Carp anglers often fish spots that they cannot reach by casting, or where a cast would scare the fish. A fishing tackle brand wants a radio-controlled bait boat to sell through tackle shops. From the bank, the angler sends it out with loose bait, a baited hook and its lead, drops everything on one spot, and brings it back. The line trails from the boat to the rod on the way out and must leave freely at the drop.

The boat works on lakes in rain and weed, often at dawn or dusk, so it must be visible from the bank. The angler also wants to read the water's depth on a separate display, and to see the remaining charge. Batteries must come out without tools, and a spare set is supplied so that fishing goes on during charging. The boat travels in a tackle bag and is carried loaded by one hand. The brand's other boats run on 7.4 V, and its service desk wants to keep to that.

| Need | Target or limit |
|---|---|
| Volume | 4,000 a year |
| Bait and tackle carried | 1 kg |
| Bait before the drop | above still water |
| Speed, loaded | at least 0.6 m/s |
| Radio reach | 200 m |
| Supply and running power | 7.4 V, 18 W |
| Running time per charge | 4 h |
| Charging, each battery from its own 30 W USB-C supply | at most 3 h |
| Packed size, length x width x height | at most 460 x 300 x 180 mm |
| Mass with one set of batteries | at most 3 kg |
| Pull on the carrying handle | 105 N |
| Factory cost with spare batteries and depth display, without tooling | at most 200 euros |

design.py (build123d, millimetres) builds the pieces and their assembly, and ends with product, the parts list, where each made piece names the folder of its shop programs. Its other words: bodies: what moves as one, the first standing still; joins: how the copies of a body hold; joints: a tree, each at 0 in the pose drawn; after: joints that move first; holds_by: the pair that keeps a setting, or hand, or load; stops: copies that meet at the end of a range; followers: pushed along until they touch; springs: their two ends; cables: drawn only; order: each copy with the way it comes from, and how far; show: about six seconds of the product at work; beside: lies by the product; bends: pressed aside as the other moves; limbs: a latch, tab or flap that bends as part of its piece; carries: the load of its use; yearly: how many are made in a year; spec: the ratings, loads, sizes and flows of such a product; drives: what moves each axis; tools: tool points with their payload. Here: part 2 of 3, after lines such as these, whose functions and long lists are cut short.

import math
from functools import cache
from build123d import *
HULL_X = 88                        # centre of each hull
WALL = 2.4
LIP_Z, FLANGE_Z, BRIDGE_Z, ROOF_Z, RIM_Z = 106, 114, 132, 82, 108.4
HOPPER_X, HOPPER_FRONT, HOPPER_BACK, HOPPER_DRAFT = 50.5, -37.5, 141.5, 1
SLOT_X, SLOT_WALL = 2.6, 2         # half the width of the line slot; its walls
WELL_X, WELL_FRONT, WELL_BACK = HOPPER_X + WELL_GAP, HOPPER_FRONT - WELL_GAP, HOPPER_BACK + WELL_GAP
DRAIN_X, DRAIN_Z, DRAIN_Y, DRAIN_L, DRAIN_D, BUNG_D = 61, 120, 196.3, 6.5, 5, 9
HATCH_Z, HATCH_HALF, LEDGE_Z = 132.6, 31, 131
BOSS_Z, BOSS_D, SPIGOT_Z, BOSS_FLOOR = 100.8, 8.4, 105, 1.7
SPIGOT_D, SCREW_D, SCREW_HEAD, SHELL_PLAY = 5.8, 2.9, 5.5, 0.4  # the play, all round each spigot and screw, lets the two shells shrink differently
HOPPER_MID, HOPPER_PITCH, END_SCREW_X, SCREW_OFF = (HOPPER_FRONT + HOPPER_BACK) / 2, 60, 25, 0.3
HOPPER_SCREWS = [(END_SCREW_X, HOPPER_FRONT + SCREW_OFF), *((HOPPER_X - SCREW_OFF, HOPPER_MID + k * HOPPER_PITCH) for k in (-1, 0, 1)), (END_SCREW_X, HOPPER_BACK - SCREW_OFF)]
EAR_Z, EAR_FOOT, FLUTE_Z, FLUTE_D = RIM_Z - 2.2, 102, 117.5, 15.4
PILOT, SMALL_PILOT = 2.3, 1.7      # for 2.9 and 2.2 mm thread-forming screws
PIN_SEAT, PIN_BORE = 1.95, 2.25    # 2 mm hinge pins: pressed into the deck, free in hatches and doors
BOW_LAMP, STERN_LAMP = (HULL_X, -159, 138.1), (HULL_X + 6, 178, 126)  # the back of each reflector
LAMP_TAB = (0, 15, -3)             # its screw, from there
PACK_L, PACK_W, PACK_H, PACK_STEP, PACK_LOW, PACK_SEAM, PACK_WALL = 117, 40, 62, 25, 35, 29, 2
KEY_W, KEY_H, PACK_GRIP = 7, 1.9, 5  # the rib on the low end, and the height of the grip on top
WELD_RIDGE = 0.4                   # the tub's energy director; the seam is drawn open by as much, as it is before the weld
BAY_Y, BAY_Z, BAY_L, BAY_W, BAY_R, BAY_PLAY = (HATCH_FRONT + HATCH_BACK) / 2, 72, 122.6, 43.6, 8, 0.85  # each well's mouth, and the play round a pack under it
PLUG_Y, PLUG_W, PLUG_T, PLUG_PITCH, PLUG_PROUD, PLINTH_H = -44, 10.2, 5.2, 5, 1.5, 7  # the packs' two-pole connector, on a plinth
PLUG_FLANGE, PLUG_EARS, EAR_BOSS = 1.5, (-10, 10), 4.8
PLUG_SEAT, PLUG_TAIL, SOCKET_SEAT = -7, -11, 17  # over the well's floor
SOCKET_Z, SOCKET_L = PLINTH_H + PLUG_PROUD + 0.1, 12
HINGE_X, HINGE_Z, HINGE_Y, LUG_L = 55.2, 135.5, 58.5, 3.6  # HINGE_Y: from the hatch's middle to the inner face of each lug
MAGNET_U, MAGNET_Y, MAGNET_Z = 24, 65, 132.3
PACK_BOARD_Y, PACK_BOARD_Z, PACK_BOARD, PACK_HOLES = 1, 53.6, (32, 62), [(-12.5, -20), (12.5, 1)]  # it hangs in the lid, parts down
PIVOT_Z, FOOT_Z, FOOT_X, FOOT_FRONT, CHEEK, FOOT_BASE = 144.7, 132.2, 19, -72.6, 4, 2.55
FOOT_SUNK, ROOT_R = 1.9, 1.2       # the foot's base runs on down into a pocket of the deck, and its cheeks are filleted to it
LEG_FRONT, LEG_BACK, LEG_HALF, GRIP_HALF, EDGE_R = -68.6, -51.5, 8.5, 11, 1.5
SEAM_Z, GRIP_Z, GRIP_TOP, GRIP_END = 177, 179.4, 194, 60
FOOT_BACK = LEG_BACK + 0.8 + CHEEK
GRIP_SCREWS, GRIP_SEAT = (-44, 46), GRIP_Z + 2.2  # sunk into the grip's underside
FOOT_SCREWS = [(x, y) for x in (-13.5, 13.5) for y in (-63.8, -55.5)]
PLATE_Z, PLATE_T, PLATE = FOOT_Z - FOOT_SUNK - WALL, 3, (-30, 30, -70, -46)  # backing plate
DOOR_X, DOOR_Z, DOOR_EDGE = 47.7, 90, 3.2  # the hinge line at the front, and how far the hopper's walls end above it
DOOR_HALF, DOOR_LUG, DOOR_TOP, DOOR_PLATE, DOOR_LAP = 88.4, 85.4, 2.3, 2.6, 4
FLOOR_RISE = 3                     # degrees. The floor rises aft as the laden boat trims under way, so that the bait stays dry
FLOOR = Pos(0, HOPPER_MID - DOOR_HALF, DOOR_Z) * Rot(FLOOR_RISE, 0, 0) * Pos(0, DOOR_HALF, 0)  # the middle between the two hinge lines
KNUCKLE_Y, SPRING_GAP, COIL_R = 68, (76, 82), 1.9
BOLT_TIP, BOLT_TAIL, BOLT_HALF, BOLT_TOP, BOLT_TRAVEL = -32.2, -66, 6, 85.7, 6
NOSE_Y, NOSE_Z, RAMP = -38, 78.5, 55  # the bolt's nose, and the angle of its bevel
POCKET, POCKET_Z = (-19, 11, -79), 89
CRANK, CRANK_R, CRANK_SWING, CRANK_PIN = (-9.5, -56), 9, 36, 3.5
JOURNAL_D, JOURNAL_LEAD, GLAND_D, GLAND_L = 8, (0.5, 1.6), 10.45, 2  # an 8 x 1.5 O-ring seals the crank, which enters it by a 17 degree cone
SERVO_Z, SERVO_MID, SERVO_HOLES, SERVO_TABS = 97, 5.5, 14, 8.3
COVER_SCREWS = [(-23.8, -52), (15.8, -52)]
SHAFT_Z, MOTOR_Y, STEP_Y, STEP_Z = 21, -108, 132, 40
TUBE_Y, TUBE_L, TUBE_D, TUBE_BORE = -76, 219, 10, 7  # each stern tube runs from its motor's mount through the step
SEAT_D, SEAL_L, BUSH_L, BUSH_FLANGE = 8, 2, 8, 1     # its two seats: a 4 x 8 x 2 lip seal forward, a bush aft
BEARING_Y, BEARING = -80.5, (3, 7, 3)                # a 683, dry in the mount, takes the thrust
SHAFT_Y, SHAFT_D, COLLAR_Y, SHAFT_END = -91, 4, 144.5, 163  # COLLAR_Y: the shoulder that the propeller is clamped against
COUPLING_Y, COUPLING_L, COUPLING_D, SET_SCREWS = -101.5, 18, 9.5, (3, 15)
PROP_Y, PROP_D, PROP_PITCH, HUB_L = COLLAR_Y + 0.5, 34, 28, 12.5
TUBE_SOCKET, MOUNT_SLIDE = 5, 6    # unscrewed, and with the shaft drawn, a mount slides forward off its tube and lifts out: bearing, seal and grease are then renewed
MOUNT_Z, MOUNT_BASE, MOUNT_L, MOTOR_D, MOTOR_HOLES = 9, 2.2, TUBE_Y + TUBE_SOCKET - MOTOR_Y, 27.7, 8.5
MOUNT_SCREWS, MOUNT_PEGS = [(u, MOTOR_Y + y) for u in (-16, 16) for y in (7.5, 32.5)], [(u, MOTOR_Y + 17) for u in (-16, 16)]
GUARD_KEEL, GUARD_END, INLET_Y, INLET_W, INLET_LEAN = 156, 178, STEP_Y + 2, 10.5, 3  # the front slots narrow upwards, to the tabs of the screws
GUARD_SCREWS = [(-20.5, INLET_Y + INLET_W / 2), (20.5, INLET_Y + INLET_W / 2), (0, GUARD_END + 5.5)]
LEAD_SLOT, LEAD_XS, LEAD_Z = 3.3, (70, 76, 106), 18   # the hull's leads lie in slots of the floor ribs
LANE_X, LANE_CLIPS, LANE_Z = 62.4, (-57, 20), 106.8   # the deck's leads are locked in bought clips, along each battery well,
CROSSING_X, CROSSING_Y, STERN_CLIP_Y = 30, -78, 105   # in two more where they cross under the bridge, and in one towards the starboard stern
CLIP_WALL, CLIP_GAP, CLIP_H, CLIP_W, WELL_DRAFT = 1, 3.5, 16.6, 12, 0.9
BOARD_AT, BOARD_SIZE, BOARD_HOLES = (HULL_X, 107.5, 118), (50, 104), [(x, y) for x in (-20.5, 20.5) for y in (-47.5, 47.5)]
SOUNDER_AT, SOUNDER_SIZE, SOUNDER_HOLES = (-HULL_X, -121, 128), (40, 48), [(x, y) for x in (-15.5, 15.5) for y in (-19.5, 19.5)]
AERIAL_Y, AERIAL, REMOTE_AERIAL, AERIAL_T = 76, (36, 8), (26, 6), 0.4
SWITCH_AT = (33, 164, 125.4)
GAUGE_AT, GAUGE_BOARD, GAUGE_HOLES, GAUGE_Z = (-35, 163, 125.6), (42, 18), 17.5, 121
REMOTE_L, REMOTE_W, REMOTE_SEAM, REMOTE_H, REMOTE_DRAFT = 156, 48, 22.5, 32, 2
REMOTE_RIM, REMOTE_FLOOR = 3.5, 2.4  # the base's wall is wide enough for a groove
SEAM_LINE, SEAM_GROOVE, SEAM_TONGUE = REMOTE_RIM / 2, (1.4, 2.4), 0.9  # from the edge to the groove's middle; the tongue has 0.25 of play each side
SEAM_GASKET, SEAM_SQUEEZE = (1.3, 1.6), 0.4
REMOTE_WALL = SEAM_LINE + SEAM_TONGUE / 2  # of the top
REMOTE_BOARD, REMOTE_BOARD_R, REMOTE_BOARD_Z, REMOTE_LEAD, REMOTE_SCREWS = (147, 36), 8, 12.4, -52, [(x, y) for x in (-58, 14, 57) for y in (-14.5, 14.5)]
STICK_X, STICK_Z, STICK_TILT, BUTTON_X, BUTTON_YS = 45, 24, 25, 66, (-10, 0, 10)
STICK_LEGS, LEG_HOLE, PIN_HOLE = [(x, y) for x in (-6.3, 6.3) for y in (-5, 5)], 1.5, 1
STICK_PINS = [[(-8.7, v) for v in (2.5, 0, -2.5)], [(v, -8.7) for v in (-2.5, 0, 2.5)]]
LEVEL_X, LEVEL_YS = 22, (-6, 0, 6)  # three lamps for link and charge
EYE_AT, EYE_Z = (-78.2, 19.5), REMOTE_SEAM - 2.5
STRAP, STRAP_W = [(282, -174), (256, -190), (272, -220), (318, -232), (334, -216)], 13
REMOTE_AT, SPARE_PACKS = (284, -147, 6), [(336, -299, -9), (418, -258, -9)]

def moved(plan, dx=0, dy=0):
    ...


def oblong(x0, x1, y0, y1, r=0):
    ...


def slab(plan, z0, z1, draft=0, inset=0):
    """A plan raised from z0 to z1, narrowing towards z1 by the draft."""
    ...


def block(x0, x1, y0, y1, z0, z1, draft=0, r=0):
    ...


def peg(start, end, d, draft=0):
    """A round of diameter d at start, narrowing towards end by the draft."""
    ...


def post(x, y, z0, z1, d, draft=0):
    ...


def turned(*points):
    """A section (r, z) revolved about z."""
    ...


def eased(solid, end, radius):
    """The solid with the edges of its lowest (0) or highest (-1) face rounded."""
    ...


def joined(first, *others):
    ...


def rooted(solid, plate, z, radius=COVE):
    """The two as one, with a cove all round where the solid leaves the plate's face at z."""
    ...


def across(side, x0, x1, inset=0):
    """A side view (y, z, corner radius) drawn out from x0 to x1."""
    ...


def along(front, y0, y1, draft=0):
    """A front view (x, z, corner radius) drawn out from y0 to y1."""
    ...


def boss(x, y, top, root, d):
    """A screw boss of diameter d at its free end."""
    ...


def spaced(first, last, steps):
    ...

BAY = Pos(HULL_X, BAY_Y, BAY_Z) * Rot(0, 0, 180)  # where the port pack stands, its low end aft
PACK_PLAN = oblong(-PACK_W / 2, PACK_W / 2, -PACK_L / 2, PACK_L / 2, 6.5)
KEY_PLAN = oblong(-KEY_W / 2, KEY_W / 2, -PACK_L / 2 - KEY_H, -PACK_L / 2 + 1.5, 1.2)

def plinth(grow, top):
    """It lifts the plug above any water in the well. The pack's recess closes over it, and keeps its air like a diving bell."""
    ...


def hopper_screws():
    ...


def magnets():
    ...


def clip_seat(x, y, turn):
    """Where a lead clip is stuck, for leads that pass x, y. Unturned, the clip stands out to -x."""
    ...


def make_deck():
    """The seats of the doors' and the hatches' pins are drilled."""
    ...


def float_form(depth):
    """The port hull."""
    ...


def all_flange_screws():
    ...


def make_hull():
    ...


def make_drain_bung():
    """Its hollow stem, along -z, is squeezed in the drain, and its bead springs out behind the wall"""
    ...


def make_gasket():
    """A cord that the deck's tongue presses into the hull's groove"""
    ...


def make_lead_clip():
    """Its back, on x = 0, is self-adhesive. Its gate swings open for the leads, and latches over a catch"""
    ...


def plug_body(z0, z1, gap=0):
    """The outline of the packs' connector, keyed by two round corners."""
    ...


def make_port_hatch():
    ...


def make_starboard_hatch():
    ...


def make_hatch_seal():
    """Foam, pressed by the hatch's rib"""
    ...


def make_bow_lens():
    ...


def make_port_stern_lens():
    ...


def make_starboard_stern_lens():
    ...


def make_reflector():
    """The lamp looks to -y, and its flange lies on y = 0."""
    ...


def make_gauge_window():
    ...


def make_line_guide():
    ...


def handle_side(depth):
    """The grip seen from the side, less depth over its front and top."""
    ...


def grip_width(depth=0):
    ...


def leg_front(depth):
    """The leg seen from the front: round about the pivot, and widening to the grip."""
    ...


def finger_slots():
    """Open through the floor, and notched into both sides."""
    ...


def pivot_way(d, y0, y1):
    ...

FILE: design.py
def make_handle():
    with BuildPart() as handle:
        add(along(leg_front(0), LEG_FRONT, LEG_BACK))
        fillet([e for e in handle.edges() if e.center().Z < SEAM_Z - 1 and e.bounding_box().size.Y < 1], EDGE_R)
        add(along(leg_front(2.8), LEG_BACK, LEG_FRONT + 3, 0.6), mode=Mode.SUBTRACT)  # open to the stern
        add([peg((0, LEG_FRONT + 1, PIVOT_Z), (0, LEG_BACK, PIVOT_Z), 13, 0.6)])
        add(across(handle_side(2), -15, 15) & grip_width())
        trough = [(LEG_FRONT + 5, GRIP_Z + 2.2, 0), (GRIP_END - 6.6, GRIP_Z + 2.2, 9.8), (GRIP_END - 1.4, GRIP_TOP + 1, 0), (LEG_FRONT + 4.5, GRIP_TOP + 1, 0)]
        add(across(trough, -15, 15) & block(-8.2, 8.2, -90, 90, GRIP_Z, GRIP_TOP + 1, -1), mode=Mode.SUBTRACT)
        add([post(0, y, GRIP_Z + 1, GRIP_SEAT + 1.8, 7.6, 1) for y in GRIP_SCREWS])
        add([*finger_slots(), pivot_way(5.15, LEG_FRONT - 1, LEG_BACK + 1)], mode=Mode.SUBTRACT)
        add([h for y in GRIP_SCREWS for h in (post(0, y, GRIP_SEAT, GRIP_Z - 1, 4.6, -1), post(0, y, GRIP_Z, GRIP_SEAT + 3, 2.5))], mode=Mode.SUBTRACT)
    return handle.part


def make_grip_cover():
    with BuildPart() as cover:
        add(across(handle_side(0), -15, 15) & grip_width())
        fillet([e for e in cover.edges() if abs(e.center().X) > LEG_HALF and (e.center().Z > GRIP_TOP - 2 or e.center().Y < LEG_FRONT + 8)], EDGE_R)
        add(across(handle_side(2), -15, 15), mode=Mode.SUBTRACT)
        add(block(-15, 15, LEG_BACK, 70, SEAM_Z - 1, GRIP_TOP - 3.4), mode=Mode.SUBTRACT)
        add(block(-7.9, 7.9, -49.5, GRIP_END - 8, GRIP_TOP - 1.8, GRIP_TOP - 5.5, 1, 2) - block(-6.7, 6.7, -48.3, GRIP_END - 9.2, GRIP_TOP - 1.8, GRIP_TOP - 6, -1, 1))  # spigot
        add([boss(0, y, GRIP_SEAT + 1.8, GRIP_TOP - 1.8, 4.6) for y in GRIP_SCREWS])
        add([post(0, y, GRIP_SEAT, GRIP_TOP - 3.2, SMALL_PILOT) for y in GRIP_SCREWS], mode=Mode.SUBTRACT)
    return cover.part


def cheek_panel(y0):
    """The sunk panel between the front cheek's rim and the boss round the pin."""
    low = FOOT_Z + FOOT_BASE
    return along([(2.6 - FOOT_X, low, 0.6), (FOOT_X - 2.6, low, 0.6), (0, PIVOT_Z + 6.4, 4)], y0, FOOT_FRONT + 1.1) - pivot_way(PIVOT_HEAD[0] + 1.6, y0 - 1, FOOT_FRONT + 2)


def make_handle_foot():
    top, near, far = FOOT_Z + FOOT_BASE, FOOT_FRONT + CHEEK, FOOT_BACK - CHEEK
    cheek = [(-FOOT_X, FOOT_Z, 0), (FOOT_X, FOOT_Z, 0), (FOOT_X, top, 0), (0, PIVOT_Z + 9, 6.5), (-FOOT_X, top, 0)]
    lean = (PIVOT_Z + 9 - top) * math.tan(math.radians(0.5))
    fork = [(near, top, ROOT_R), (far, top, ROOT_R), (far + lean, PIVOT_Z + 9, 0), (near - lean, PIVOT_Z + 9, 0)]
    with BuildPart() as foot:
        add(along(cheek, FOOT_FRONT, FOOT_BACK) & block(-30, 30, FOOT_FRONT, FOOT_BACK, FOOT_Z, PIVOT_Z + 9, 0.5))
        add(block(-FOOT_X, FOOT_X, FOOT_FRONT, FOOT_BACK, FOOT_Z, FOOT_Z - FOOT_SUNK, 6))
        add([across(fork, -30, 30), pivot_way(5.1, FOOT_FRONT - 1, FOOT_BACK + 1), cheek_panel(FOOT_FRONT - 1)], mode=Mode.SUBTRACT)
        with Locations([(x, y, top) for x, y in FOOT_SCREWS]):
            CounterSinkHole(1.7, 3.4, counter_sink_angle=90)
    return foot.part


PIVOT_GRIP, PIVOT_END, PIVOT_D, PIVOT_HEAD, CLIP_GROOVE, PLATE_R = FOOT_BACK - FOOT_FRONT - 0.1, 2.5, 4.98, (9, 2), (4, 0.8), 3


def make_pivot_pin():
    """Head above z = 0; the groove takes a DIN 6799 clip, size 4."""
    r, head, top, root = PIVOT_D / 2, PIVOT_HEAD[0] / 2, PIVOT_HEAD[1], CLIP_GROOVE[0] / 2
    near, far, tip = -PIVOT_GRIP, -PIVOT_GRIP - CLIP_GROOVE[1], -PIVOT_GRIP - PIVOT_END
    with BuildPart() as pin:
        with BuildSketch(Plane.XZ):
            Polygon((0, top), (head - 1, top), (head, top - 1), (head, 0), (r, 0), (r, near), (root, near), (root, far), (r, far), (r, tip + 0.5), (r - 0.5, tip), (0, tip), align=None)
        revolve(axis=Axis.Z)
    return pin.part


def make_backing_plate():
    """Spreads the handle's load under the deck. It is bedded in sealant, which shuts the screws' holes"""
    with BuildPart() as plate:
        add(block(*PLATE, 0, PLATE_T, 0, PLATE_R))
        add([post(x, y, 0, PLATE_T, 3) for x, y in FOOT_SCREWS], mode=Mode.SUBTRACT)  # M3
    return plate.part


DOOR_W, DOOR_UNDER = DOOR_X - 0.4, DOOR_TOP - DOOR_PLATE


def door(front, rib):
    """A door about the middle of its hinge line, the free edge towards -x. front: which end, in y, lies on the bolt; rib: x of the rib along that edge."""
    inner, end_y = -4.2, DOOR_LUG - 0.5
    span, pitch = inner - rib - 0.2, KNUCKLE_Y / 2
    level = Pos(0, front * DOOR_HALF) * Rot(front * FLOOR_RISE, 0, 0)
    with BuildPart() as leaf:
        add(along([(-DOOR_W, DOOR_UNDER, 0), (DOOR_EDGE, DOOR_UNDER, 0), (DOOR_EDGE, DOOR_TOP, DOOR_TOP), (-DOOR_W, DOOR_TOP, 0)], -DOOR_HALF, DOOR_HALF))
        add([block(rib, rib + 1.6, -DOOR_HALF + 8, DOOR_HALF - 8, DOOR_UNDER, -5, 0.5), block(inner, inner + 1.6, 1 - SPRING_GAP[0], SPRING_GAP[0] - 1, DOOR_UNDER, -5, 0.5)])
        for k in range(4):  # diagonal ribs against twist
            reach, slant = math.hypot(span, pitch) / 2, math.degrees(math.atan2(pitch, span)) * (-1) ** k
            add(Pos((rib + inner) / 2 + 0.8, (k - 1.5) * pitch) * Rot(0, 0, slant) * block(-reach, reach, -0.7, 0.7, DOOR_UNDER, -4, 0.5))
        add(block(-DOOR_W, -DOOR_W + 9, front * DOOR_HALF, front * (DOOR_HALF - 5), DOOR_UNDER, -5, 0.5) - level * block(-60, 0, -9, 9, BOLT_TOP - DOOR_Z, -7))  # lies on the bolt
        for end in (-1, 1):
            add(block(DOOR_EDGE - 2, DOOR_EDGE, end * end_y, end * KNUCKLE_Y, DOOR_UNDER, -4.3, 0.5))  # its outer face is the stop
            add(block(-3, DOOR_EDGE - 1, end * end_y, end * KNUCKLE_Y, DOOR_UNDER, -2.6))
            add(block(-13.5, -2.6, end * (SPRING_GAP[0] - 1.4), end * (SPRING_GAP[1] + 1.4), DOOR_UNDER, -3.6, 0.5))
            add([block(-4.8, 5, end * end_y, end * 95, -6, 6), block(-12, 5, end * SPRING_GAP[0], end * SPRING_GAP[1], -2.1, 6, -0.5),
                 block(-2.7, 5, end * SPRING_GAP[0], end * SPRING_GAP[1], -6, -2), door_pin_bore(end, DOOR_LUG)], mode=Mode.SUBTRACT)
        add([post(x - DOOR_X, y - HOPPER_MID, -1, 4, 9.4) for x, y in HOPPER_SCREWS], mode=Mode.SUBTRACT)  # they pass the hull's ears, and let a driver reach the screws there
    return leaf.part


def door_pin_bore(end, stop):
    return peg((0, end * (KNUCKLE_Y + 1.5), 0), (0, end * stop, 0), PIN_BORE)


def make_door():
    """The starboard door. It is clicked shut first, by hand."""
    return door(1, -DOOR_W + DOOR_LAP + 0.5)


def make_lap_door():
    """The port door, shut second. Its lap lies under the other door, and carries that while the bolt is pressed back."""
    with BuildPart() as lapped:
        add([door(-1, -DOOR_W), block(-DOOR_X - DOOR_LAP, -DOOR_W + 1, -DOOR_HALF + 8, DOOR_HALF - 8, DOOR_UNDER - 0.3, DOOR_UNDER - 2.1)])
    return lapped.part


def make_door_spring():
    """One leg lies in the door, the other on the hopper's wall; both are drawn a little into what they press."""
    first, last = -SPRING_GAP[1] + 1, -SPRING_GAP[0] - 1
    with BuildPart() as spring:
        add(peg((0, first - 0.3, 0), (0, last + 0.3, 0), 2 * COIL_R + 0.56))
        add(peg((0, first - 1, 0), (0, last + 1, 0), 2 * COIL_R - 0.56), mode=Mode.SUBTRACT)
        add([peg((COIL_R, first, 0), (COIL_R + 0.35, first, 11), 0.5), peg((0, last, -COIL_R), (-11, last, -COIL_R - 0.15), 0.5)])
    return spring.part


CRANK_Z = BOLT_TOP + 0.5
PIN_Y = CRANK[1] + CRANK_R * math.sin(math.radians(CRANK_SWING / 2))
SPRING_D, SPRING_SEAT = 6, POCKET[2] + 2.2
SPRING_Z, SPRING_WAY = ROOF_Z + SPRING_D / 2 + 0.15, SPRING_D / 2 + 0.35


def make_latch_bolt():
    """The crank pulls on the front of its window. Each door presses it back by the bevel as it is shut."""
    low, lip = ROOF_Z + 0.05, BOLT_TOP - 0.6
    heel = BOLT_TIP - (lip - NOSE_Z) / math.tan(math.radians(RAMP))
    with BuildPart() as bolt:
        add(across([(BOLT_TAIL, low, 0), (NOSE_Y - 0.1, low, 0), (NOSE_Y, NOSE_Z, 0), (heel, NOSE_Z, 0), (BOLT_TIP, lip, 0), (BOLT_TIP, BOLT_TOP, 0), (BOLT_TAIL, BOLT_TOP, 0)], -BOLT_HALF, BOLT_HALF))
        add(block(-BOLT_HALF - 2.2, BOLT_HALF + 2.2, BOLT_TAIL, BOLT_TAIL + 3.4, low, POCKET_Z - 0.25, 0.5))
        add(block(-3.4, 2.6, PIN_Y - CRANK_PIN / 2 - 0.1, PIN_Y + CRANK_PIN / 2 + BOLT_TRAVEL + 0.5, low - 1, BOLT_TOP + 1, -0.5, 0.8), mode=Mode.SUBTRACT)
    return bolt.part


def make_latch_cover():
    left, right = (x for x, y in COVER_SCREWS)
    guide, front = BOLT_HALF + 0.25, BOLT_TAIL + 3.4
    with BuildPart() as cover:
        add(block(left - 4.5, right + 4.5, POCKET[2] - 2, WELL_FRONT - 1.6, ROOF_Z - 2, ROOF_Z, 0, 3))
        # guides, whose front ends stop the bolt; the starboard one also carries the crank
        add([block(side * guide, side * (guide + 1.8), front, WELL_FRONT - 2, ROOF_Z, CRANK_Z - 0.1, 0.5) for side in (-1, 1)])
        add(block(-SPRING_WAY - 1.6, SPRING_WAY + 1.6, POCKET[2] + 0.6, BOLT_TAIL - BOLT_TRAVEL, ROOF_Z, POCKET_Z - 1.5, 0.5))  # the spring's seat and the bolt's other stop
        add([block(-SPRING_WAY, SPRING_WAY, SPRING_SEAT, BOLT_TAIL, ROOF_Z, POCKET_Z, -0.5), *(post(x, y, ROOF_Z - 3, ROOF_Z + 1, 3.2) for x, y in COVER_SCREWS)], mode=Mode.SUBTRACT)
    return cover.part


LATCH_SPRING = dict(wire=0.45, outer=SPRING_D, active_coils=7, free_length=16.5, fitted_length=round(BOLT_TAIL - SPRING_SEAT, 1))


def make_latch_spring():
    with BuildPart() as spring:
        with BuildSketch():
            Circle(LATCH_SPRING["outer"] / 2)
            Circle(LATCH_SPRING["outer"] / 2 - LATCH_SPRING["wire"], mode=Mode.SUBTRACT)
        extrude(amount=LATCH_SPRING["fitted_length"])
    return spring.part


def spline_shaft(z0, z1, gap=0):
    """The 4.8 mm, 20-tooth output spline of a micro servo."""
    return slab([((r + gap) * math.cos(k * math.pi / 20), (r + gap) * math.sin(k * math.pi / 20), 0) for k in range(40) for r in [2.4 if k % 2 else 2.15]], z0, z1)


def make_release_crank():
    top, r = SERVO_Z - 0.5 - CRANK_Z, JOURNAL_D / 2
    with BuildPart() as crank:
        with BuildSketch():
            Circle(6.2)
            with Locations((CRANK_R / 2, 0)):
                SlotCenterToCenter(CRANK_R, 5)
        extrude(amount=2.6)
        add([turned((0, 2.6), (r, 2.6), (r, top - JOURNAL_LEAD[1]), (r - JOURNAL_LEAD[0], top), (0, top)), post(CRANK_R, 0, 0, -3.2, CRANK_PIN)])
        add([spline_shaft(top - 3.2, top, 0.03), post(0, 0, 2.2, top, 4)], mode=Mode.SUBTRACT)
    return crank.part


def make_servo_case():
    """A micro servo, output down; z = 0 is the face of its gear cap."""
    with BuildPart() as case:
        add([post(0, 0, 0, 4.5, 11.4), post(6.5, 0, 0, 4.5, 5), block(SERVO_MID - 11.3, SERVO_MID + 11.3, -6, 6, 4, 26.7, 0, 0.8),
             block(SERVO_MID - 16.2, SERVO_MID + 16.2, -6, 6, SERVO_TABS, SERVO_TABS + 2.4, 0, 0.8)])
        add([post(0, 0, 0, 4, 5.06), *(post(SERVO_MID + x, 0, SERVO_TABS, SERVO_TABS + 3, 2.4) for x in (-SERVO_HOLES, SERVO_HOLES))], mode=Mode.SUBTRACT)
    return case.part


def make_servo_output():
    with BuildPart() as output:
        add([spline_shaft(-3.5, -0.3), post(0, 0, -0.3, 3.95, 5)])
    return output.part


# ---- Drives. Round pieces lie along z
MOTOR_FLAT, SHAFT_FLAT, END_D, THREAD_L = 0.85, 1.1, BEARING[0], 7
SHAFT_L, COLLAR_Z, JOURNAL_L = SHAFT_END - SHAFT_Y, COLLAR_Y - SHAFT_Y, BEARING_Y + BEARING[2] - SHAFT_Y
FLATS, LEAD_IN = ((0, 7), (COLLAR_Z + 1.5, SHAFT_L)), (3.6, 0.6)  # LEAD_IN: from the bearing's shoulder up to the body, for the seal's lip


def make_motor_can():
    """A 390 can: 10 mm boss, two M2.5 holes 17 mm apart."""
    with BuildPart() as can:
        add(turned((1.17, 2.6), (4.6, 2.6), (5, 2.2), (5, 0), (13, 0), (MOTOR_D / 2, -0.8), (MOTOR_D / 2, -46), (4, -46), (4, -48), (1.17, -48), (1.17, -42), (12.6, -42),
                   (12.6, -32), (9.6, -32), (9.6, -6), (12.6, -6), (12.6, -2.2), (1.17, -2.2)))
        add([block(x - 0.25, x + 0.25, -1.4, 1.4, -46, -50.5) for x in (-10, 10)])
        add([post(x, 0, 0, -3, 2.5) for x in (-MOTOR_HOLES, MOTOR_HOLES)], mode=Mode.SUBTRACT)
    return can.part


def make_motor_rotor():
    with BuildPart() as rotor:
        add(turned((0, 14), (0.9, 14), (1.14, 13.7), (1.14, -2.3), (2.5, -2.3), (2.5, -7), (9.2, -7), (9.2, -31), (3.5, -34), (3.5, -41.9), (1.14, -41.9), (1.14, -48.5), (0, -48.5)))
        add(block(-2, 2, -2, -MOTOR_FLAT, 6, 15), mode=Mode.SUBTRACT)
    return rotor.part


MOUNT_WALL, HOUSING_HALF = 2.8, 6.7


def housing_way(stop):
    """From the bow: the shaft's way through the bearing's shoulder, the bearing's seat, and the socket of the stern tube."""
    seat, socket, end = BEARING[1] / 2 - 0.03, TUBE_D / 2 + 0.05, MOTOR_Y + MOUNT_L
    return Pos(0, 0, SHAFT_Z) * Rot(-90, 0, 0) * turned((0, BEARING_Y - 2), (2.7, BEARING_Y - 2), (2.7, BEARING_Y), (seat, BEARING_Y), (seat, TUBE_Y - 0.6), (seat + 0.3, TUBE_Y), (socket, TUBE_Y),
                                                        (socket, end - 0.6), (socket + 0.6, end), (socket + 0.6, stop), (0, stop))


def housing_core(grow=0):
    return block(2.2 - HOUSING_HALF - grow, HOUSING_HALF - 2.2 + grow, BEARING_Y + 0.5 - grow, MOTOR_Y + MOUNT_L - 2 + grow, MOUNT_Z - 1, SHAFT_Z - TUBE_D / 2 - 1.8 + grow, 1, 1)


def make_motor_mount():
    """It holds motor, bearing and stern tube in line. The motor is screwed to its face, and lies on a rib of the hull."""
    base, front, end = MOUNT_Z + MOUNT_BASE, BEARING_Y - 1.5, MOTOR_Y + MOUNT_L
    top = SHAFT_Z + HOUSING_HALF
    with BuildPart() as mount:
        add(block(-20.5, 20.5, MOTOR_Y, end, MOUNT_Z, base, 0, 1))
        add(along([(-15, base, 0), (15, base, 0), (13, SHAFT_Z + 11, 9), (-13, SHAFT_Z + 11, 9)], MOTOR_Y, MOTOR_Y + 4) & block(-20, 20, MOTOR_Y - 8, MOTOR_Y + MOUNT_WALL + 0.09, base, 40, 0.55))
        add(along([(-HOUSING_HALF - 0.3, base, 0), (HOUSING_HALF + 0.3, base, 0), (HOUSING_HALF, top, 6.5), (-HOUSING_HALF, top, 6.5)], front - 1, end) & block(-20, 20, front - 0.1, end + 8, base, 40, 0.55))
        for x in (-12.6, 11):
            add(across([(MOTOR_Y + 1, base, 0), (MOTOR_Y + 19, base, 0), (MOTOR_Y + 1, base + 12, 0)], x, x + 1.6) & block(x, x + 1.6, MOTOR_Y - 8, end, base, base + 12, 0.5))
        add([peg((0, MOTOR_Y, SHAFT_Z), (0, MOTOR_Y + 3, SHAFT_Z), 10.1), *(peg((x, MOTOR_Y, SHAFT_Z), (x, MOTOR_Y + 3, SHAFT_Z), 2.8) for x in (-MOTOR_HOLES, MOTOR_HOLES)), housing_way(end + 1), housing_core(),
             *(post(x, y, MOUNT_Z, base, 3.3) for x, y in MOUNT_SCREWS)], mode=Mode.SUBTRACT)
        with BuildSketch(Plane.XY.offset(MOUNT_Z)):  # the pegs set it square, and let it slide forward
            with Locations([(x, y + MOUNT_SLIDE / 2) for x, y in MOUNT_PEGS]):
                SlotCenterToCenter(MOUNT_SLIDE, 3.1, rotation=90)
        extrude(amount=MOUNT_BASE, mode=Mode.SUBTRACT)
    return mount.part


def make_coupling():
    """A beam coupling: its slits take up what misalignment is left."""
    r, mid = COUPLING_D / 2, COUPLING_L / 2
    with BuildPart() as coupling:
        add(turned((1.15, 0.3), (1.45, 0), (r - 0.3, 0), (r, 0.3), (r, COUPLING_L - 0.3), (r - 0.3, COUPLING_L), (END_D / 2 + 0.4, COUPLING_L), (END_D / 2, COUPLING_L - 0.4),
                   (END_D / 2, mid + 3), (2, mid + 3), (2, mid - 3), (1.15, mid - 3)))
        add([Rot(0, 0, 180 * k) * block(-2.6, r + 1, -r - 1, r + 1, z - 0.2, z + 0.2) for k in range(4) for z in [mid + (k - 1.5) * 1.4]], mode=Mode.SUBTRACT)  # one helix
        add([peg((0, 0, z), (0, -r - 1, z), 3) for z in SET_SCREWS], mode=Mode.SUBTRACT)  # M3
    return coupling.part


TUBE_CHAMFER, TUBE_SEATS = 0.3, (SEAL_L, BUSH_L + 0.5)


def make_stern_tube():
    """It is packed with grease between seal and bush."""
    r, seat, c = TUBE_D / 2, SEAT_D / 2, TUBE_CHAMFER
    forward, aft = ([(TUBE_BORE / 2, depth), (seat, depth), (seat, c), (seat + c, 0), (r - c, 0), (r, c)] for depth in TUBE_SEATS)
    with BuildPart() as tube:
        add(turned(*forward, *((x, TUBE_L - z) for x, z in reversed(aft))))
    return tube.part


def make_stern_bush():
    """A plain bush, which runs wet; z = 0 is the tube's end."""
    bore, r = SHAFT_D / 2 + 0.1, SEAT_D / 2 + 0.04
    with BuildPart() as bush:
        add(turned((bore, -BUSH_L), (r - 0.3, -BUSH_L), (r - 0.06, 0.8 - BUSH_L), (r, -3), (r, 0), (TUBE_D / 2, 0), (TUBE_D / 2, BUSH_FLANGE), (bore + 0.4, BUSH_FLANGE), (bore, BUSH_FLANGE - 0.4)))
    return bush.part


def make_shaft_seal():
    """Its lip looks aft, to the grease."""
    lip, r = SHAFT_D / 2 - 0.1, SEAT_D / 2 + 0.05
    with BuildPart() as seal:
        add(turned((r, 0), (r, SEAL_L), (r - 0.7, SEAL_L), (r - 0.7, 0.7), (lip + 0.9, 0.7), (lip + 0.6, SEAL_L - 0.2), (lip + 0.3, SEAL_L - 0.2), (lip, SEAL_L - 0.6), (lip + 0.5, 0)))
    return seal.part


def make_propeller_shaft():
    """Both ends are stepped down: the flats pass clear of the seal, and the propeller is clamped against the after shoulder."""
    r, end = SHAFT_D / 2, END_D / 2
    with BuildPart() as shaft:
        add(turned((0, 0), (end - 0.4, 0), (end, 0.4), (end, JOURNAL_L), (LEAD_IN[0] / 2, JOURNAL_L), (r, JOURNAL_L + LEAD_IN[1]), (r, COLLAR_Z), (end, COLLAR_Z), (end, SHAFT_L - 0.4), (end - 0.4, SHAFT_L), (0, SHAFT_L)))
        add([block(-2, 2, -2, -SHAFT_FLAT, z0, z1) for z0, z1 in FLATS], mode=Mode.SUBTRACT)
    return shaft.part

def helicoid(hand, section, span):
    """A radial section (r, z) screwed through span degrees each way, about the hub's middle."""
    return Solid.make_loft([Rot(0, 0, a) * Wire.make_polygon([(r, 0, z + HUB_L / 2 + hand * PROP_PITCH * a / 360) for r, z in section]) for a in spaced(-span, span, 8)])


def propeller(hand):
    with BuildPart(mode=Mode.PRIVATE) as leaf:
        with BuildSketch():
            with Locations((PROP_D / 2 - 7.5, 0)):
                Ellipse(7.5, 7.2)
        extrude(amount=HUB_L)
    blade = helicoid(hand, [(3, -1.2), (19, -0.4), (19, 0.4), (3, 1.2)], 56) & leaf.part
    with BuildPart() as screw:
        add(turned((0, 0), (3.9, 0), (4, HUB_L / 2), (3.9, HUB_L), (0, HUB_L)))
        add([Rot(0, 0, a) * blade for a in (0, 120, 240)])
        add([post(0, 0, 0, HUB_L, 3.05) - block(-2, 2, -2, -SHAFT_FLAT - 0.03, 2, HUB_L), post(0, 0, HUB_L - 2, HUB_L, 3.5)], mode=Mode.SUBTRACT)  # driven by the flat
    return screw.part


def make_port_propeller():
    return propeller(1)


def make_starboard_propeller():
    return propeller(-1)


def guard_form(depth):
    """It carries on the hull's lines, and rakes up to the stern."""
    rake = across([(STEP_Y - 1.9 - 9 * depth, -5 - depth, 0), (GUARD_KEEL - 3.5, -5 - depth, 0), (GUARD_END + 3.5, STEP_Z + 5 + depth, 0), (STEP_Y + 0.1 - 9 * depth, STEP_Z + 5 + depth, 0)], 40, 140, depth)
    return float_form(depth) & (Pos(0, 0.4, 0) * rake) & block(40, 140, 60, 200, -1, STEP_Z + depth)


def guard_slots():
    """Slots round the bilges each side of a keel bar, the front ones open to the screws; upright slots in the stern."""
    sides = [block(HULL_X + side * 1.8, HULL_X + side * 40, y, y + w, -1, top, lean) for side in (-1, 1)
             for y, w, top, lean in [(INLET_Y, INLET_W, STEP_Z - 2, INLET_LEAN), (INLET_Y + INLET_W + 2, 4.5, STEP_Z - 6, 0.5)]]
    return sides + [block(HULL_X + u - 2.4, HULL_X + u + 2.4, GUARD_KEEL - 2.5, 190, -1, STEP_Z - 4, 0.5) for u in range(-18, 19, 7) for u in [u + 0.5]]


def make_weed_guard():
    with BuildPart() as guard:
        add(guard_form(0))
        add([guard_form(2), *guard_slots()], mode=Mode.SUBTRACT)
        for u, y in GUARD_SCREWS:
            add(block(HULL_X + u - 3.5 * (u >= 0) - 8 * (u < 0), HULL_X + u + 3.5 * (u <= 0) + 8 * (u > 0), y - (3 if u else 7), y + (3 if u else 4), STEP_Z - 2, STEP_Z))
        add([post(HULL_X + u, y, STEP_Z - 2, STEP_Z, 3.2) for u, y in GUARD_SCREWS], mode=Mode.SUBTRACT)
    return guard.part


# ---- Packs, about the middle of the floor; the low end looks to -y
RISER_Y, PORT_Z = -PACK_L / 2 + PACK_STEP, PACK_BOARD_Z - 3.2
PACK_BOARD_AT = Pos(0, PACK_BOARD_Y, PACK_BOARD_Z) * Rot(0, 180, 0)
CELL = (-15.5, 15.5, -27, 54, PACK_WALL, PACK_WALL + 36)  # two pouches on edge in the tall part, with an eighth of their thickness free to swell


def pack_tub_form(depth):
    return eased(slab(PACK_PLAN, PACK_SEAM, depth, 1, depth), 0, 3 - depth)


def pack_lid_form(depth):
    tall = [(-PACK_W / 2, RISER_Y, 4.5), (PACK_W / 2, RISER_Y, 4.5), *PACK_PLAN[2:]]
    return joined(eased(slab(PACK_PLAN, PACK_SEAM, PACK_LOW - depth, 1, depth), -1, 3 - depth), eased(slab(tall, PACK_SEAM, PACK_H - depth, 1, depth), -1, 3.5 - depth))


def usb_opening(y0, y1, gap=0):
    """Room for the moulding of a USB-C plug, and a view of the charging lamp beside it."""
    return along(oblong(-8 - gap, 8 + gap, -3.3 - gap, 3.3 + gap, 3), y0, y1)


def pack_screws():
    return [tuple((PACK_BOARD_AT * Pos(hole)).position)[:2] for hole in PACK_HOLES]


def make_pack_tub():
    lip, roof = PACK_SEAM + 1.4, SOCKET_Z + PLUG_PROUD
    with BuildPart() as tub:
        add([pack_tub_form(0), slab(KEY_PLAN, PACK_SEAM, 5, 1), slab(PACK_PLAN, PACK_SEAM, lip, 0, 1.1)])  # key rib, welding lip
        add([pack_tub_form(PACK_WALL), slab(PACK_PLAN, PACK_SEAM, lip + 1, 0, PACK_WALL)], mode=Mode.SUBTRACT)
        add(slab(PACK_PLAN, lip, lip + WELD_RIDGE, 35, 1.15) - slab(PACK_PLAN, lip, lip + WELD_RIDGE, -35, 1.95))
        add(plinth(0.3 + PACK_WALL, roof + PACK_WALL) & block(-20, 20, -60, 0, 1, 20))
        add([boss(x, PLUG_Y, SOCKET_SEAT, 1, EAR_BOSS) for x in PLUG_EARS])
        add([plinth(0.3, roof), Pos(0, PLUG_Y) * plug_body(0, 20, 0.1), *(post(x, PLUG_Y, SOCKET_SEAT - 5.6, SOCKET_SEAT, SMALL_PILOT) for x in PLUG_EARS)], mode=Mode.SUBTRACT)
    return tub.part


def make_pack_lid():
    seam, cove = PACK_SEAM + WELD_RIDGE, 2.5
    foot = (RISER_Y + 0.2 - cove, PACK_LOW + cove - 0.05)
    with BuildPart() as lid:
        add([pack_lid_form(0), eased(block(-4.5, 4.5, -16, 18, PACK_H - 1, PACK_H + PACK_GRIP, 2, 3), -1, 1.8)])  # with its grip
        add(block(-15, 15, foot[0], RISER_Y + 1, PACK_LOW - 0.5, foot[1]) - peg((-16, *foot), (16, *foot), 2 * cove))  # the cove in the step
        add(eased(block(-2.2, 2.2, -PACK_L / 2 - KEY_H + 0.3, -PACK_L / 2 + 1.5, PACK_SEAM, PACK_SEAM + 3, 2, 1.2), -1, 0.9))  # the nub over the key rib
        add([pack_lid_form(PACK_WALL), slab(PACK_PLAN, PACK_SEAM, seam + 1.4, 0, 1), block(-25, 25, -65, 65, PACK_SEAM - 1, seam),
             block(-2.5, 2.5, -14, 16, PACK_H - 3, PACK_H + 3, 2, 1.2)], mode=Mode.SUBTRACT)
        add([*(boss(x, y, PACK_BOARD_Z, PACK_H - 1, 4.6) for x, y in pack_screws()), boss(0, 24, PACK_BOARD_Z, PACK_H - 1, 2)])  # and a prop behind the plugs
        add([Pos(0, 0, PORT_Z) * usb_opening(RISER_Y - 1, RISER_Y + 3), *(post(x, y, PACK_BOARD_Z, PACK_H - PACK_WALL, SMALL_PILOT) for x, y in pack_screws())], mode=Mode.SUBTRACT)
    return lid.part


def make_port_cap():
    """Its plug goes to +y into a pack's USB opening. It has a raised head and two ribs for a fingernail."""
    with BuildPart() as cap:
        add([along(oblong(-9.5, 9.5, -10, 7, 2.5), 0, -1.4), along(oblong(-8.5, 8.5, 3.6, 6, 1.1), -1.4, -2.6), usb_opening(0, 2, 0.1)])
        add([along(oblong(x - 0.9, x + 0.9, -8, 1.5, 0.8), -1.4, -2.1) for x in (-2.5, 2.5)])
    return cap.part


def make_cells():
    with BuildPart() as cells:
        add(block(*CELL, 0, 3))
    return cells.part


def plug_flange(z):
    """Two holes, 20 mm apart, as on an XT60E panel connector."""
    flange = block(PLUG_EARS[0] - 2.8, PLUG_EARS[1] + 2.8, -PLUG_T / 2 - 1.4, PLUG_T / 2 + 1.4, z, z + PLUG_FLANGE, 0, 2.5)
    return flange.cut(*(post(x, 0, z, z + PLUG_FLANGE, 2.5) for x in PLUG_EARS))


def make_pack_socket():
    """z = 0 is its mouth, whose two holes are funnelled. Its body is bedded in sealant."""
    with BuildPart() as socket:
        add([plug_body(0, SOCKET_L), plug_flange(SOCKET_SEAT - SOCKET_Z)])
        add([Pos(end * PLUG_PITCH / 2, 0) * turned((0, 0), (1.7, 0), (1, 0.8), (1, 7), (0, 7)) for end in (-1, 1)], mode=Mode.SUBTRACT)
    return socket.part


def make_well_plug():
    """z = 0 is the well's floor. It rises through the plinth, bedded in sealant."""
    with BuildPart() as plug:
        add([plug_body(PLUG_TAIL, PLINTH_H + PLUG_PROUD), plug_flange(PLUG_SEAT - PLUG_FLANGE)])
        add([Pos(end * PLUG_PITCH / 2, 0, PLINTH_H + PLUG_PROUD) * turned((0, 0), (0.98, 0), (0.98, 5.4), (0.5, 6.2), (0, 6.2)) for end in (-1, 1)])
    return plug.part


# ---- Bare boards
def bare_board(size, holes, d, corner=3):
    with BuildPart() as board:
        with BuildSketch():
            RectangleRounded(*size, corner)
            with Locations(holes):
                Circle(d / 2, mode=Mode.SUBTRACT)
        extrude(amount=1.6)
    return board.part


def make_control_board():
    return bare_board(BOARD_SIZE, BOARD_HOLES, 3.2)


def make_gauge_board():
    return bare_board(GAUGE_BOARD, [(-GAUGE_HOLES, 0), (GAUGE_HOLES, 0)], 2.4)


def make_pack_board():
    return bare_board(PACK_BOARD, PACK_HOLES, 2.4)


def make_remote_board():
    with BuildPart() as board:
        add(bare_board(REMOTE_BOARD, REMOTE_SCREWS, 2.4, REMOTE_BOARD_R))
        add([post(STICK_X + x, y, 0, 1.6, d) for holes, d in ((STICK_LEGS, LEG_HOLE), *((row, PIN_HOLE) for row in STICK_PINS)) for x, y in holes], mode=Mode.SUBTRACT)
    return board.part


# ---- Remote, along x with the stick towards +x
REMOTE_PLAN = oblong(-REMOTE_L / 2, REMOTE_L / 2, -REMOTE_W / 2, REMOTE_W / 2, 11)
REMOTE_PORT_Z, GROOVE_Z = REMOTE_BOARD_Z + 3.2, REMOTE_SEAM - SEAM_GROOVE[1]  # the port lies under the groove, so that the gasket is a closed ring
REMOTE_PORT = Pos((REMOTE_SEAM - REMOTE_PORT_Z) * math.tan(math.radians(REMOTE_DRAFT)) - REMOTE_L / 2, 0, REMOTE_PORT_Z) * Rot(0, 0, -90)
KEYPAD_Z, KEY_Z = REMOTE_H - REMOTE_WALL, REMOTE_BOARD_Z + 1.6 + 5.22  # its stems are just clear of the 5 mm switches
KEY_CELL, KEYPAD_WALL, KEY_WEB = oblong(-4, 4, -4.3, 4.3, 2.5), 1.4, 0.5
KEYPAD_PLAN, KEYPAD_TOP = oblong(-5.4, 5.4, -15.7, 15.7, 3.9), -0.3      # its face lies under the shell by the height of the squeezed bead
BEAD_W, BEAD_SQUEEZE, KEYPAD_SQUEEZE = 0.8, 0.1, 0.6                     # the remote's screws squeeze the bead and the walls


def remote_form(depth, top):
    return eased(slab(REMOTE_PLAN, REMOTE_SEAM, REMOTE_H - depth if top else depth, REMOTE_DRAFT, depth), -top, (6 if top else 9) - depth)


def seam_band(width, z0, z1, draft=0):
    """A ring on the seam's line, narrowing towards z1 by the draft."""
    return slab(REMOTE_PLAN, z0, z1, draft, SEAM_LINE - width / 2) - slab(REMOTE_PLAN, z0, z1, -draft, SEAM_LINE + width / 2)


def stick_collar(depth):
    return peg((STICK_X, 0, REMOTE_H - 3), (STICK_X, 0, REMOTE_H + 5 - depth), 33 - 2.3 * depth, 30)


def make_remote_base():
    with BuildPart() as base:
        add(remote_form(0, False))
        add(Pos(EYE_AT) * Rot(0, 0, -30) * (block(-3.2, 5, -3.2, 3.2, REMOTE_SEAM, EYE_Z, 1, 3) - post(0, 0, EYE_Z, REMOTE_SEAM, 2.8)))  # the strap's eye
        add([eased(slab(REMOTE_PLAN, REMOTE_SEAM, REMOTE_FLOOR, 1, REMOTE_RIM), 0, 5), seam_band(SEAM_GROOVE[0], REMOTE_SEAM, GROOVE_Z, 0.5)], mode=Mode.SUBTRACT)
        add([boss(x, y, REMOTE_BOARD_Z, 1.5, 7.2) & remote_form(1, False) for x, y in REMOTE_SCREWS])
        add([boss(BUTTON_X, y, REMOTE_BOARD_Z, 1.5, 2.4) for y in (-5, 5)])  # props under the buttons
        add([REMOTE_PORT * usb_opening(-1, 4), *(h for x, y in REMOTE_SCREWS for h in (post(x, y, 0, REMOTE_BOARD_Z, 2.5), post(x, y, REMOTE_BOARD_Z - 1.8, -1, 4.6, -0.6)))], mode=Mode.SUBTRACT)
    return base.part


def make_remote_top():
    with BuildPart() as top:
        add(rooted(stick_collar(0), remote_form(0, True), REMOTE_H, REMOTE_WALL / 2))
        add([remote_form(REMOTE_WALL, True), eased(stick_collar(2), -1, REMOTE_WALL / 2)], mode=Mode.SUBTRACT)
        add(seam_band(SEAM_TONGUE, REMOTE_SEAM, GROOVE_Z + SEAM_GASKET[1] - SEAM_SQUEEZE, 4))  # the tongue, tapered to find the groove
        add([boss(x, y, REMOTE_BOARD_Z + 1.6, REMOTE_H - 1, 4.6) for x, y in REMOTE_SCREWS])
        add([post(STICK_X, 0, REMOTE_H, REMOTE_H + 6, 19.6), *(post(BUTTON_X, y, REMOTE_H - 3, REMOTE_H + 1, 6.5) for y in BUTTON_YS),
             *(post(LEVEL_X, y, REMOTE_H - 3, REMOTE_H + 1, 3.1) for y in LEVEL_YS), *(post(x, y, REMOTE_BOARD_Z, REMOTE_BOARD_Z + 8.5, SMALL_PILOT) for x, y in REMOTE_SCREWS)], mode=Mode.SUBTRACT)
    return top.part


def make_remote_cap():
    """Its plug goes to +y into the remote's USB opening."""
    with BuildPart() as cap:
        add([along(oblong(-12, 12, -4.5, 4.5, 4), 0, -1.4), usb_opening(0, 2.8, 0.1)])
    return cap.part


def make_light_pipe():
    """z = 0 is the underside of its head"""
    with BuildPart() as pipe:
        add(turned((0, 0.5), (1.5, 0.4), (1.9, 0), (1.5, 0), (1.5, -2), (1.4, -2.4), (1.4, -16), (0, -16)))
    return pipe.part


def make_wrist_strap():
    with BuildPart() as strap:
        with BuildSketch():
            with BuildLine():
                FilletPolyline(*STRAP, radius=STRAP_W)
            trace(line_width=STRAP_W)
        extrude(amount=1.6, dir=(0, 0, 1))
    return strap.part


def make_remote_gasket():
    """A closed ring, which the top's tongue presses into the base's groove"""
    with BuildPart() as gasket:
        add(seam_band(SEAM_GASKET[0], GROOVE_Z, GROOVE_Z + SEAM_GASKET[1]))
        fillet(gasket.edges().group_by(Axis.Z)[0] + gasket.edges().group_by(Axis.Z)[-1], 0.4)
    return gasket.part


def make_remote_aerial():
    """A flexible dipole; its back, on x = 0, is stuck inside the nose, and z = 0 is its upper edge"""
    with BuildPart() as aerial:
        add(block(-AERIAL_T, 0, -REMOTE_AERIAL[0] / 2, REMOTE_AERIAL[0] / 2, 0, -REMOTE_AERIAL[1]))
    return aerial.part


# The boot's section, (r, z) about the stick's pivot, from the rim inwards
BOOT_TOP = [(12.43, 8), (11.04, 10.4), (10.1, 10.96), (9.6, 10.96), (7.2, 5.9), (6.7, 5.9), (4.2, 9.9), (4.1, 11), (2.95, 11)]
BOOT_UNDER = [(11.4, 8), (10.4, 9.8), (10.2, 9.9), (10, 9.9), (7.75, 5.1), (6.2, 5.1), (3.8, 9), (3.4, 9), (2.95, 9)]


def make_stick_boot():
    """Bonded into the collar; it grips the cap's stem, and its fold rolls as the stick leans."""
    with BuildPart() as boot:
        add(turned(*BOOT_TOP, *reversed(BOOT_UNDER)))
    return boot.part


def make_keypad():
    """A cell round each switch. Its walls stand on the board and press a closed bead against the shell; each button hangs in a thin web, with a stem down to its switch."""
    foot, under = REMOTE_BOARD_Z + 1.6 - KEYPAD_Z - KEYPAD_SQUEEZE, KEYPAD_TOP - KEY_WEB
    bead = KEYPAD_PLAN, KEYPAD_TOP, BEAD_SQUEEZE
    with BuildPart() as pad:
        add(slab(KEYPAD_PLAN, KEYPAD_TOP, foot, 0.5))
        add([slab(moved(KEY_CELL, 0, y), under, foot, -0.5) for y in BUTTON_YS], mode=Mode.SUBTRACT)
        add(slab(*bead, 20, (KEYPAD_WALL - BEAD_W) / 2) - slab(*bead, -20, (KEYPAD_WALL + BEAD_W) / 2))
        add([p for y in BUTTON_YS for p in (eased(post(0, y, KEYPAD_TOP, 3.8, 6), -1, 1.2), post(0, y, under, KEY_Z - KEYPAD_Z, 4, 1))])
    return pad.part


def make_stick_base():
    """A sprung two-axis thumbstick unit; z = 0 is its pivot. Its steel frame stands on four soldered legs, and carries a potentiometer on two sides."""
    board = REMOTE_BOARD_Z + 1.6 - STICK_Z
    with BuildPart() as unit:
        add([block(-6.5, 6.5, -6.5, 6.5, board, 1.5, 0, 0.5), block(-10, -6.5, -4.5, 4.5, board, 1), block(-4.5, 4.5, -10, -6.5, board, 1)])
        add([block(x - 0.2, x + 0.2, y - 0.5, y + 0.5, board, board - 3) for x, y in STICK_LEGS])
        add([post(x, y, board, board - 3, 0.7) for row in STICK_PINS for x, y in row])
        add([Solid.make_sphere(4.04), post(0, 0, 0, 2, 7.6)], mode=Mode.SUBTRACT)
    return unit.part


def make_stick_lever():
    with BuildPart() as lever:
        add([Solid.make_sphere(4), post(0, 0, 0, 14, 3.6)])
    return lever.part


def make_stick_cap():
    """A dished thumb disc on a stem."""
    with BuildPart() as cap:
        add(turned((0, 14), (1.75, 14), (1.75, 8), (3.1, 8), (3.3, 17), (7, 17.5), (7.5, 18), (7.5, 19), (7, 20), (5, 20), (0, 18.5)))
    return cap.part


def make_remote_cell():
    with BuildPart() as cell:
        add(block(-25, 25, -15, 15, 0, 6, 0, 2))
    return cell.part


# ---- Echo sounder, bought
def make_sounder():
    """Its module"""
    with BuildPart() as module:
        add([bare_board(SOUNDER_SIZE, SOUNDER_HOLES, 3.2), block(-18, 18, -15, 15, 1.6, 12, 0, 1)])
    return module.part


TRANSDUCER_LEAD = HULL_X - LEAD_XS[1]  # off centre, clear of the stern tube


def make_transducer():
    """Bonded to the hull's floor"""
    with BuildPart() as puck:
        add([eased(post(0, 0, 0, 13, 36), -1, 2), post(TRANSDUCER_LEAD, 0, 13, 19, 6)])
    return puck.part


def make_monitor():
    with BuildPart() as monitor:
        body = along(oblong(-58, 58, 0, 66, 8), 0, 20)
        add(body.fillet(2.5, body.edges().group_by(Axis.Y)[0] + body.edges().group_by(Axis.Y)[-1]))
        add(along(oblong(-36, 53, 6, 61, 4), -1, 1), mode=Mode.SUBTRACT)
        add([peg((-46, 0.5, z), (-46, -1, z), 8) for z in (12, 26, 40, 54)])
    return monitor.part


# ---- Standard parts
def screw(d, length, head, height, pointed=False):
    """A pan or button head screw with its recess."""
    tip = (0.8 * d, 0.1 * d) if pointed else (0.12 * d, 0.38 * d)
    with BuildPart() as part:
        add(turned((0, height), (head * 0.33, height), (head / 2, height * 0.55), (head / 2, 0), (d / 2, 0), (d / 2, tip[0] - length), (tip[1], -length), (0, -length)))
        add([Rot(0, 0, a) * block(-d / 2, d / 2, -d / 9, d / 9, height * 0.45, height) for a in (0, 90)], mode=Mode.SUBTRACT)
    return part.part


def hexagon(flats, z0, z1):
    return slab([(flats / math.sqrt(3) * math.cos(k * math.pi / 3), flats / math.sqrt(3) * math.sin(k * math.pi / 3), 0) for k in range(6)], z0, z1)


def make_foot_screw():
    with BuildPart() as part:
        add(turned((0, 0), (3.36, 0), (1.5, -1.86), (1.5, -9.6), (1.15, -10), (0, -10)))
        add(hexagon(2, -1.1, 0), mode=Mode.SUBTRACT)
    return part.part


def make_motor_screw():
    with BuildPart() as part:
        add(turned((0, 2.5), (2.05, 2.5), (2.25, 2.25), (2.25, 0), (1.25, 0), (1.25, -4.7), (0.95, -5), (0, -5)))
        add(hexagon(2, 1.1, 2.5), mode=Mode.SUBTRACT)
    return part.part


def make_set_screw():
    with BuildPart() as part:
        add(turned((0, 0), (1.5, 0), (1.5, -2.6), (1.15, -3), (0, -3)))
        add(hexagon(1.5, -1.2, 0), mode=Mode.SUBTRACT)
    return part.part


def nut(d, flats, height, collar=0):
    with BuildPart() as part:
        add([hexagon(flats, 0, height), *([post(0, 0, height, height + collar, flats - 0.3, 12)] if collar else [])])
        add(post(0, 0, 0, height + collar, d), mode=Mode.SUBTRACT)
    return part.part


def ring(bore, outside, width):
    return turned((bore / 2, 0), (outside / 2, 0), (outside / 2, width), (bore / 2, width))


def dowel(d, length):
    return turned((0, 0), (d / 2 - 0.2, 0), (d / 2, 0.2), (d / 2, length - 0.2), (d / 2 - 0.2, length), (0, length))


def o_ring(bore, cord):
    return Solid.make_torus((bore + cord) / 2, cord / 2)


def make_clip():
    with BuildPart() as clip:
        add(ring(4, 9, 0.7))
        add(slab([(0, -1.67, 0), (5, -2.2, 0), (5, 2.2, 0), (0, 1.67, 0)], 0, 0.7), mode=Mode.SUBTRACT)
    return clip.part


def make_led():
    with BuildPart() as led:
        add([post(0, 0, 0, 1, 5.8), eased(post(0, 0, 1, 8.6, 5), -1, 2.4), *(block(x - 0.25, x + 0.25, -0.25, 0.25, -4, 0) for x in (-1.25, 1.25))])
    return led.part


def make_main_switch():
    """M16 x 1 body, with a rubber cap; z = 0 is the panel's face."""
    with BuildPart() as switch:
        add([turned((0, 3.4), (4, 3.2), (6, 2), (8.4, 2), (9, 1.2), (9, 0), (8, 0), (8, -14), (7, -14), (7, -21), (0, -21)), *(block(x - 0.3, x + 0.3, -1.4, 1.4, -21, -26) for x in (-3, 3))])
    return switch.part


# ---- Places
PORT_FIRST = (1, -1)  # copy 1 of a pair is to port, copy 2 to starboard
AFT, FORWARD, DOWN = Rot(-90, 0, 0), Rot(90, 0, 0), Rot(180, 0, 0)  # each turns a piece's z that way
TO_STARBOARD = Pos(-2 * HULL_X, 0, 0)
REMOTE = Pos(*REMOTE_AT[:2]) * Rot(0, 0, REMOTE_AT[2])
PACKS = [BAY, TO_STARBOARD * BAY] + [Pos(x, y) * Rot(0, 0, a - 90) for x, y, a in SPARE_PACKS]
DOORS = [FLOOR * Pos(side * DOOR_X, 0) * Rot(0, 0, 90 - 90 * side) for side in PORT_FIRST]
BOW_LAMPS = [Pos(side * BOW_LAMP[0], *BOW_LAMP[1:]) for side in PORT_FIRST]
STERN_LAMPS = [Pos(side * STERN_LAMP[0], *STERN_LAMP[1:]) * Rot(0, 0, 180) for side in PORT_FIRST]
CONTROL = Pos(BOARD_AT) * Rot(0, 180, 0)
LEAD_CLIPS = [seat * Rot(0, -WELL_DRAFT, 0) for seat in (
    *(clip_seat(side * LANE_X, y, 90 - 90 * side) for side in PORT_FIRST for y in LANE_CLIPS), *(clip_seat(side * CROSSING_X, CROSSING_Y, 90) for side in PORT_FIRST), clip_seat(-LANE_X, STERN_CLIP_Y, 180))]
NOSE_AERIAL = Pos(REMOTE_L / 2 - REMOTE_RIM, 0, REMOTE_SEAM) * Rot(0, 1, 0) * Pos(0, 0, -0.5)
CRANK_AT = Pos(*CRANK) * Rot(0, 0, CRANK_SWING / 2)
RISER_CAP = Pos(0, RISER_Y + (PORT_Z - PACK_SEAM) * math.tan(math.radians(1)), PORT_Z) * Rot(-1, 0, 0)


def on_shafts(*ys):
    return [Pos(side * HULL_X, y, SHAFT_Z) * AFT for side in PORT_FIRST for y in ys]


def in_hulls(points, z):
    return [Pos(side * HULL_X + u, y, z) for side in PORT_FIRST for u, y in points]


if __name__ == "__main__":
    hatch_seal, bow_lens, reflector, led, guide = make_hatch_seal(), make_bow_lens(), make_reflector(), make_led(), make_line_guide()
    door_spring, mount, guard, shaft, bush, bung = make_door_spring(), make_motor_mount(), make_weed_guard(), make_propeller_shaft(), make_stern_bush(), make_drain_bung()
    can, rotor, coupling, tube, set_screw, light_pipe = make_motor_can(), make_motor_rotor(), make_coupling(), make_stern_tube(), make_set_screw(), make_light_pipe()
    tub, lid, cells, pack_board, socket, plug, cap = make_pack_tub(), make_pack_lid(), make_cells(), make_pack_board(), make_pack_socket(), make_well_plug(), make_port_cap()
    shell_screw, small_screw, motor_screw, foot_screw = screw(SCREW_D, 8, SCREW_HEAD, 2.4, True), screw(2.2, 6.5, 4.2, 1.8, True), make_motor_screw(), make_foot_screw()
    inner_ring, outer_ring, shaft_seal, shaft_washer, shaft_nut = ring(3, 4.3, 3), ring(4.4, 7, 3), make_shaft_seal(), ring(3.2, 7, 0.5), nut(3, 5.5, 2.4, 1.6)
    long_screw, magnet, hatch_pin, door_pin, lead_clip = screw(2.2, 9.5, 4.2, 1.8, True), dowel(6, 3), dowel(2, 8), dowel(2, 20), make_lead_clip()
    assembly = Compound(children=[
        make_hull(),  # Hull-1
        make_deck(),  # Deck-1
        make_gasket(),  # Gasket-1
        *[Pos(x, y, SPIGOT_Z - BOSS_FLOOR) * DOWN * shell_screw for x, y in all_flange_screws()],  # Flange screw
        *[Pos(x, y, EAR_Z) * DOWN * shell_screw for x, y in hopper_screws()],  # Hopper screw
        *[Pos(side * DRAIN_X, DRAIN_Y, DRAIN_Z) * AFT * bung for side in PORT_FIRST],  # Drain bung
        make_port_hatch(),  # Port hatch-1
        make_starboard_hatch(),  # Starboard hatch-1
        *[Pos(side * HULL_X, BAY_Y, LEDGE_Z) * hatch_seal for side in PORT_FIRST],  # Hatch seal
        *[Pos(side * HINGE_X, BAY_Y + end * (HINGE_Y + LUG_L), HINGE_Z) * Rot(90 * end, 0, 0) * hatch_pin for side in PORT_FIRST for end in (-1, 1)],  # Hatch pin
        *[Pos(side * x, y, MAGNET_Z) * magnet for side in PORT_FIRST for x, y in magnets()],  # Hatch magnet
        *[Pos(side * x, y, MAGNET_Z - 3) * magnet for side in PORT_FIRST for x, y in magnets()],  # Deck magnet
        *[place * bow_lens for place in (Pos(), TO_STARBOARD)],  # Bow lens
        make_port_stern_lens(),  # Port stern lens-1
        make_starboard_stern_lens(),  # Starboard stern lens-1
        *[place * reflector for place in BOW_LAMPS + STERN_LAMPS],  # Reflector
        *[place * Pos(0, 1, 0) * FORWARD * led for place in BOW_LAMPS],  # Bow LED
        *[place * Pos(0, 1, 0) * FORWARD * led for place in STERN_LAMPS],  # Stern LED
        *[place * Pos(LAMP_TAB) * Pos(0, 0, -1.4) * DOWN * small_screw for place in BOW_LAMPS + STERN_LAMPS],  # Reflector screw
        *[Pos(side * (SLOT_X - 0.14), HOPPER_BACK + 16.2, BRIDGE_Z - 15) * Rot(0, side * -89.4, 0) * guide for side in PORT_FIRST],  # Line guide
        Pos(SWITCH_AT) * make_main_switch(),  # Main switch-1
        Pos(SWITCH_AT) * Pos(0, 0, -WALL) * DOWN * nut(16, 19, 3),  # Switch nut-1
        Pos(GAUGE_AT) * make_gauge_window(),  # Gauge window-1
        Pos(*GAUGE_AT[:2], GAUGE_Z - 1.6) * make_gauge_board(),  # Gauge board-1
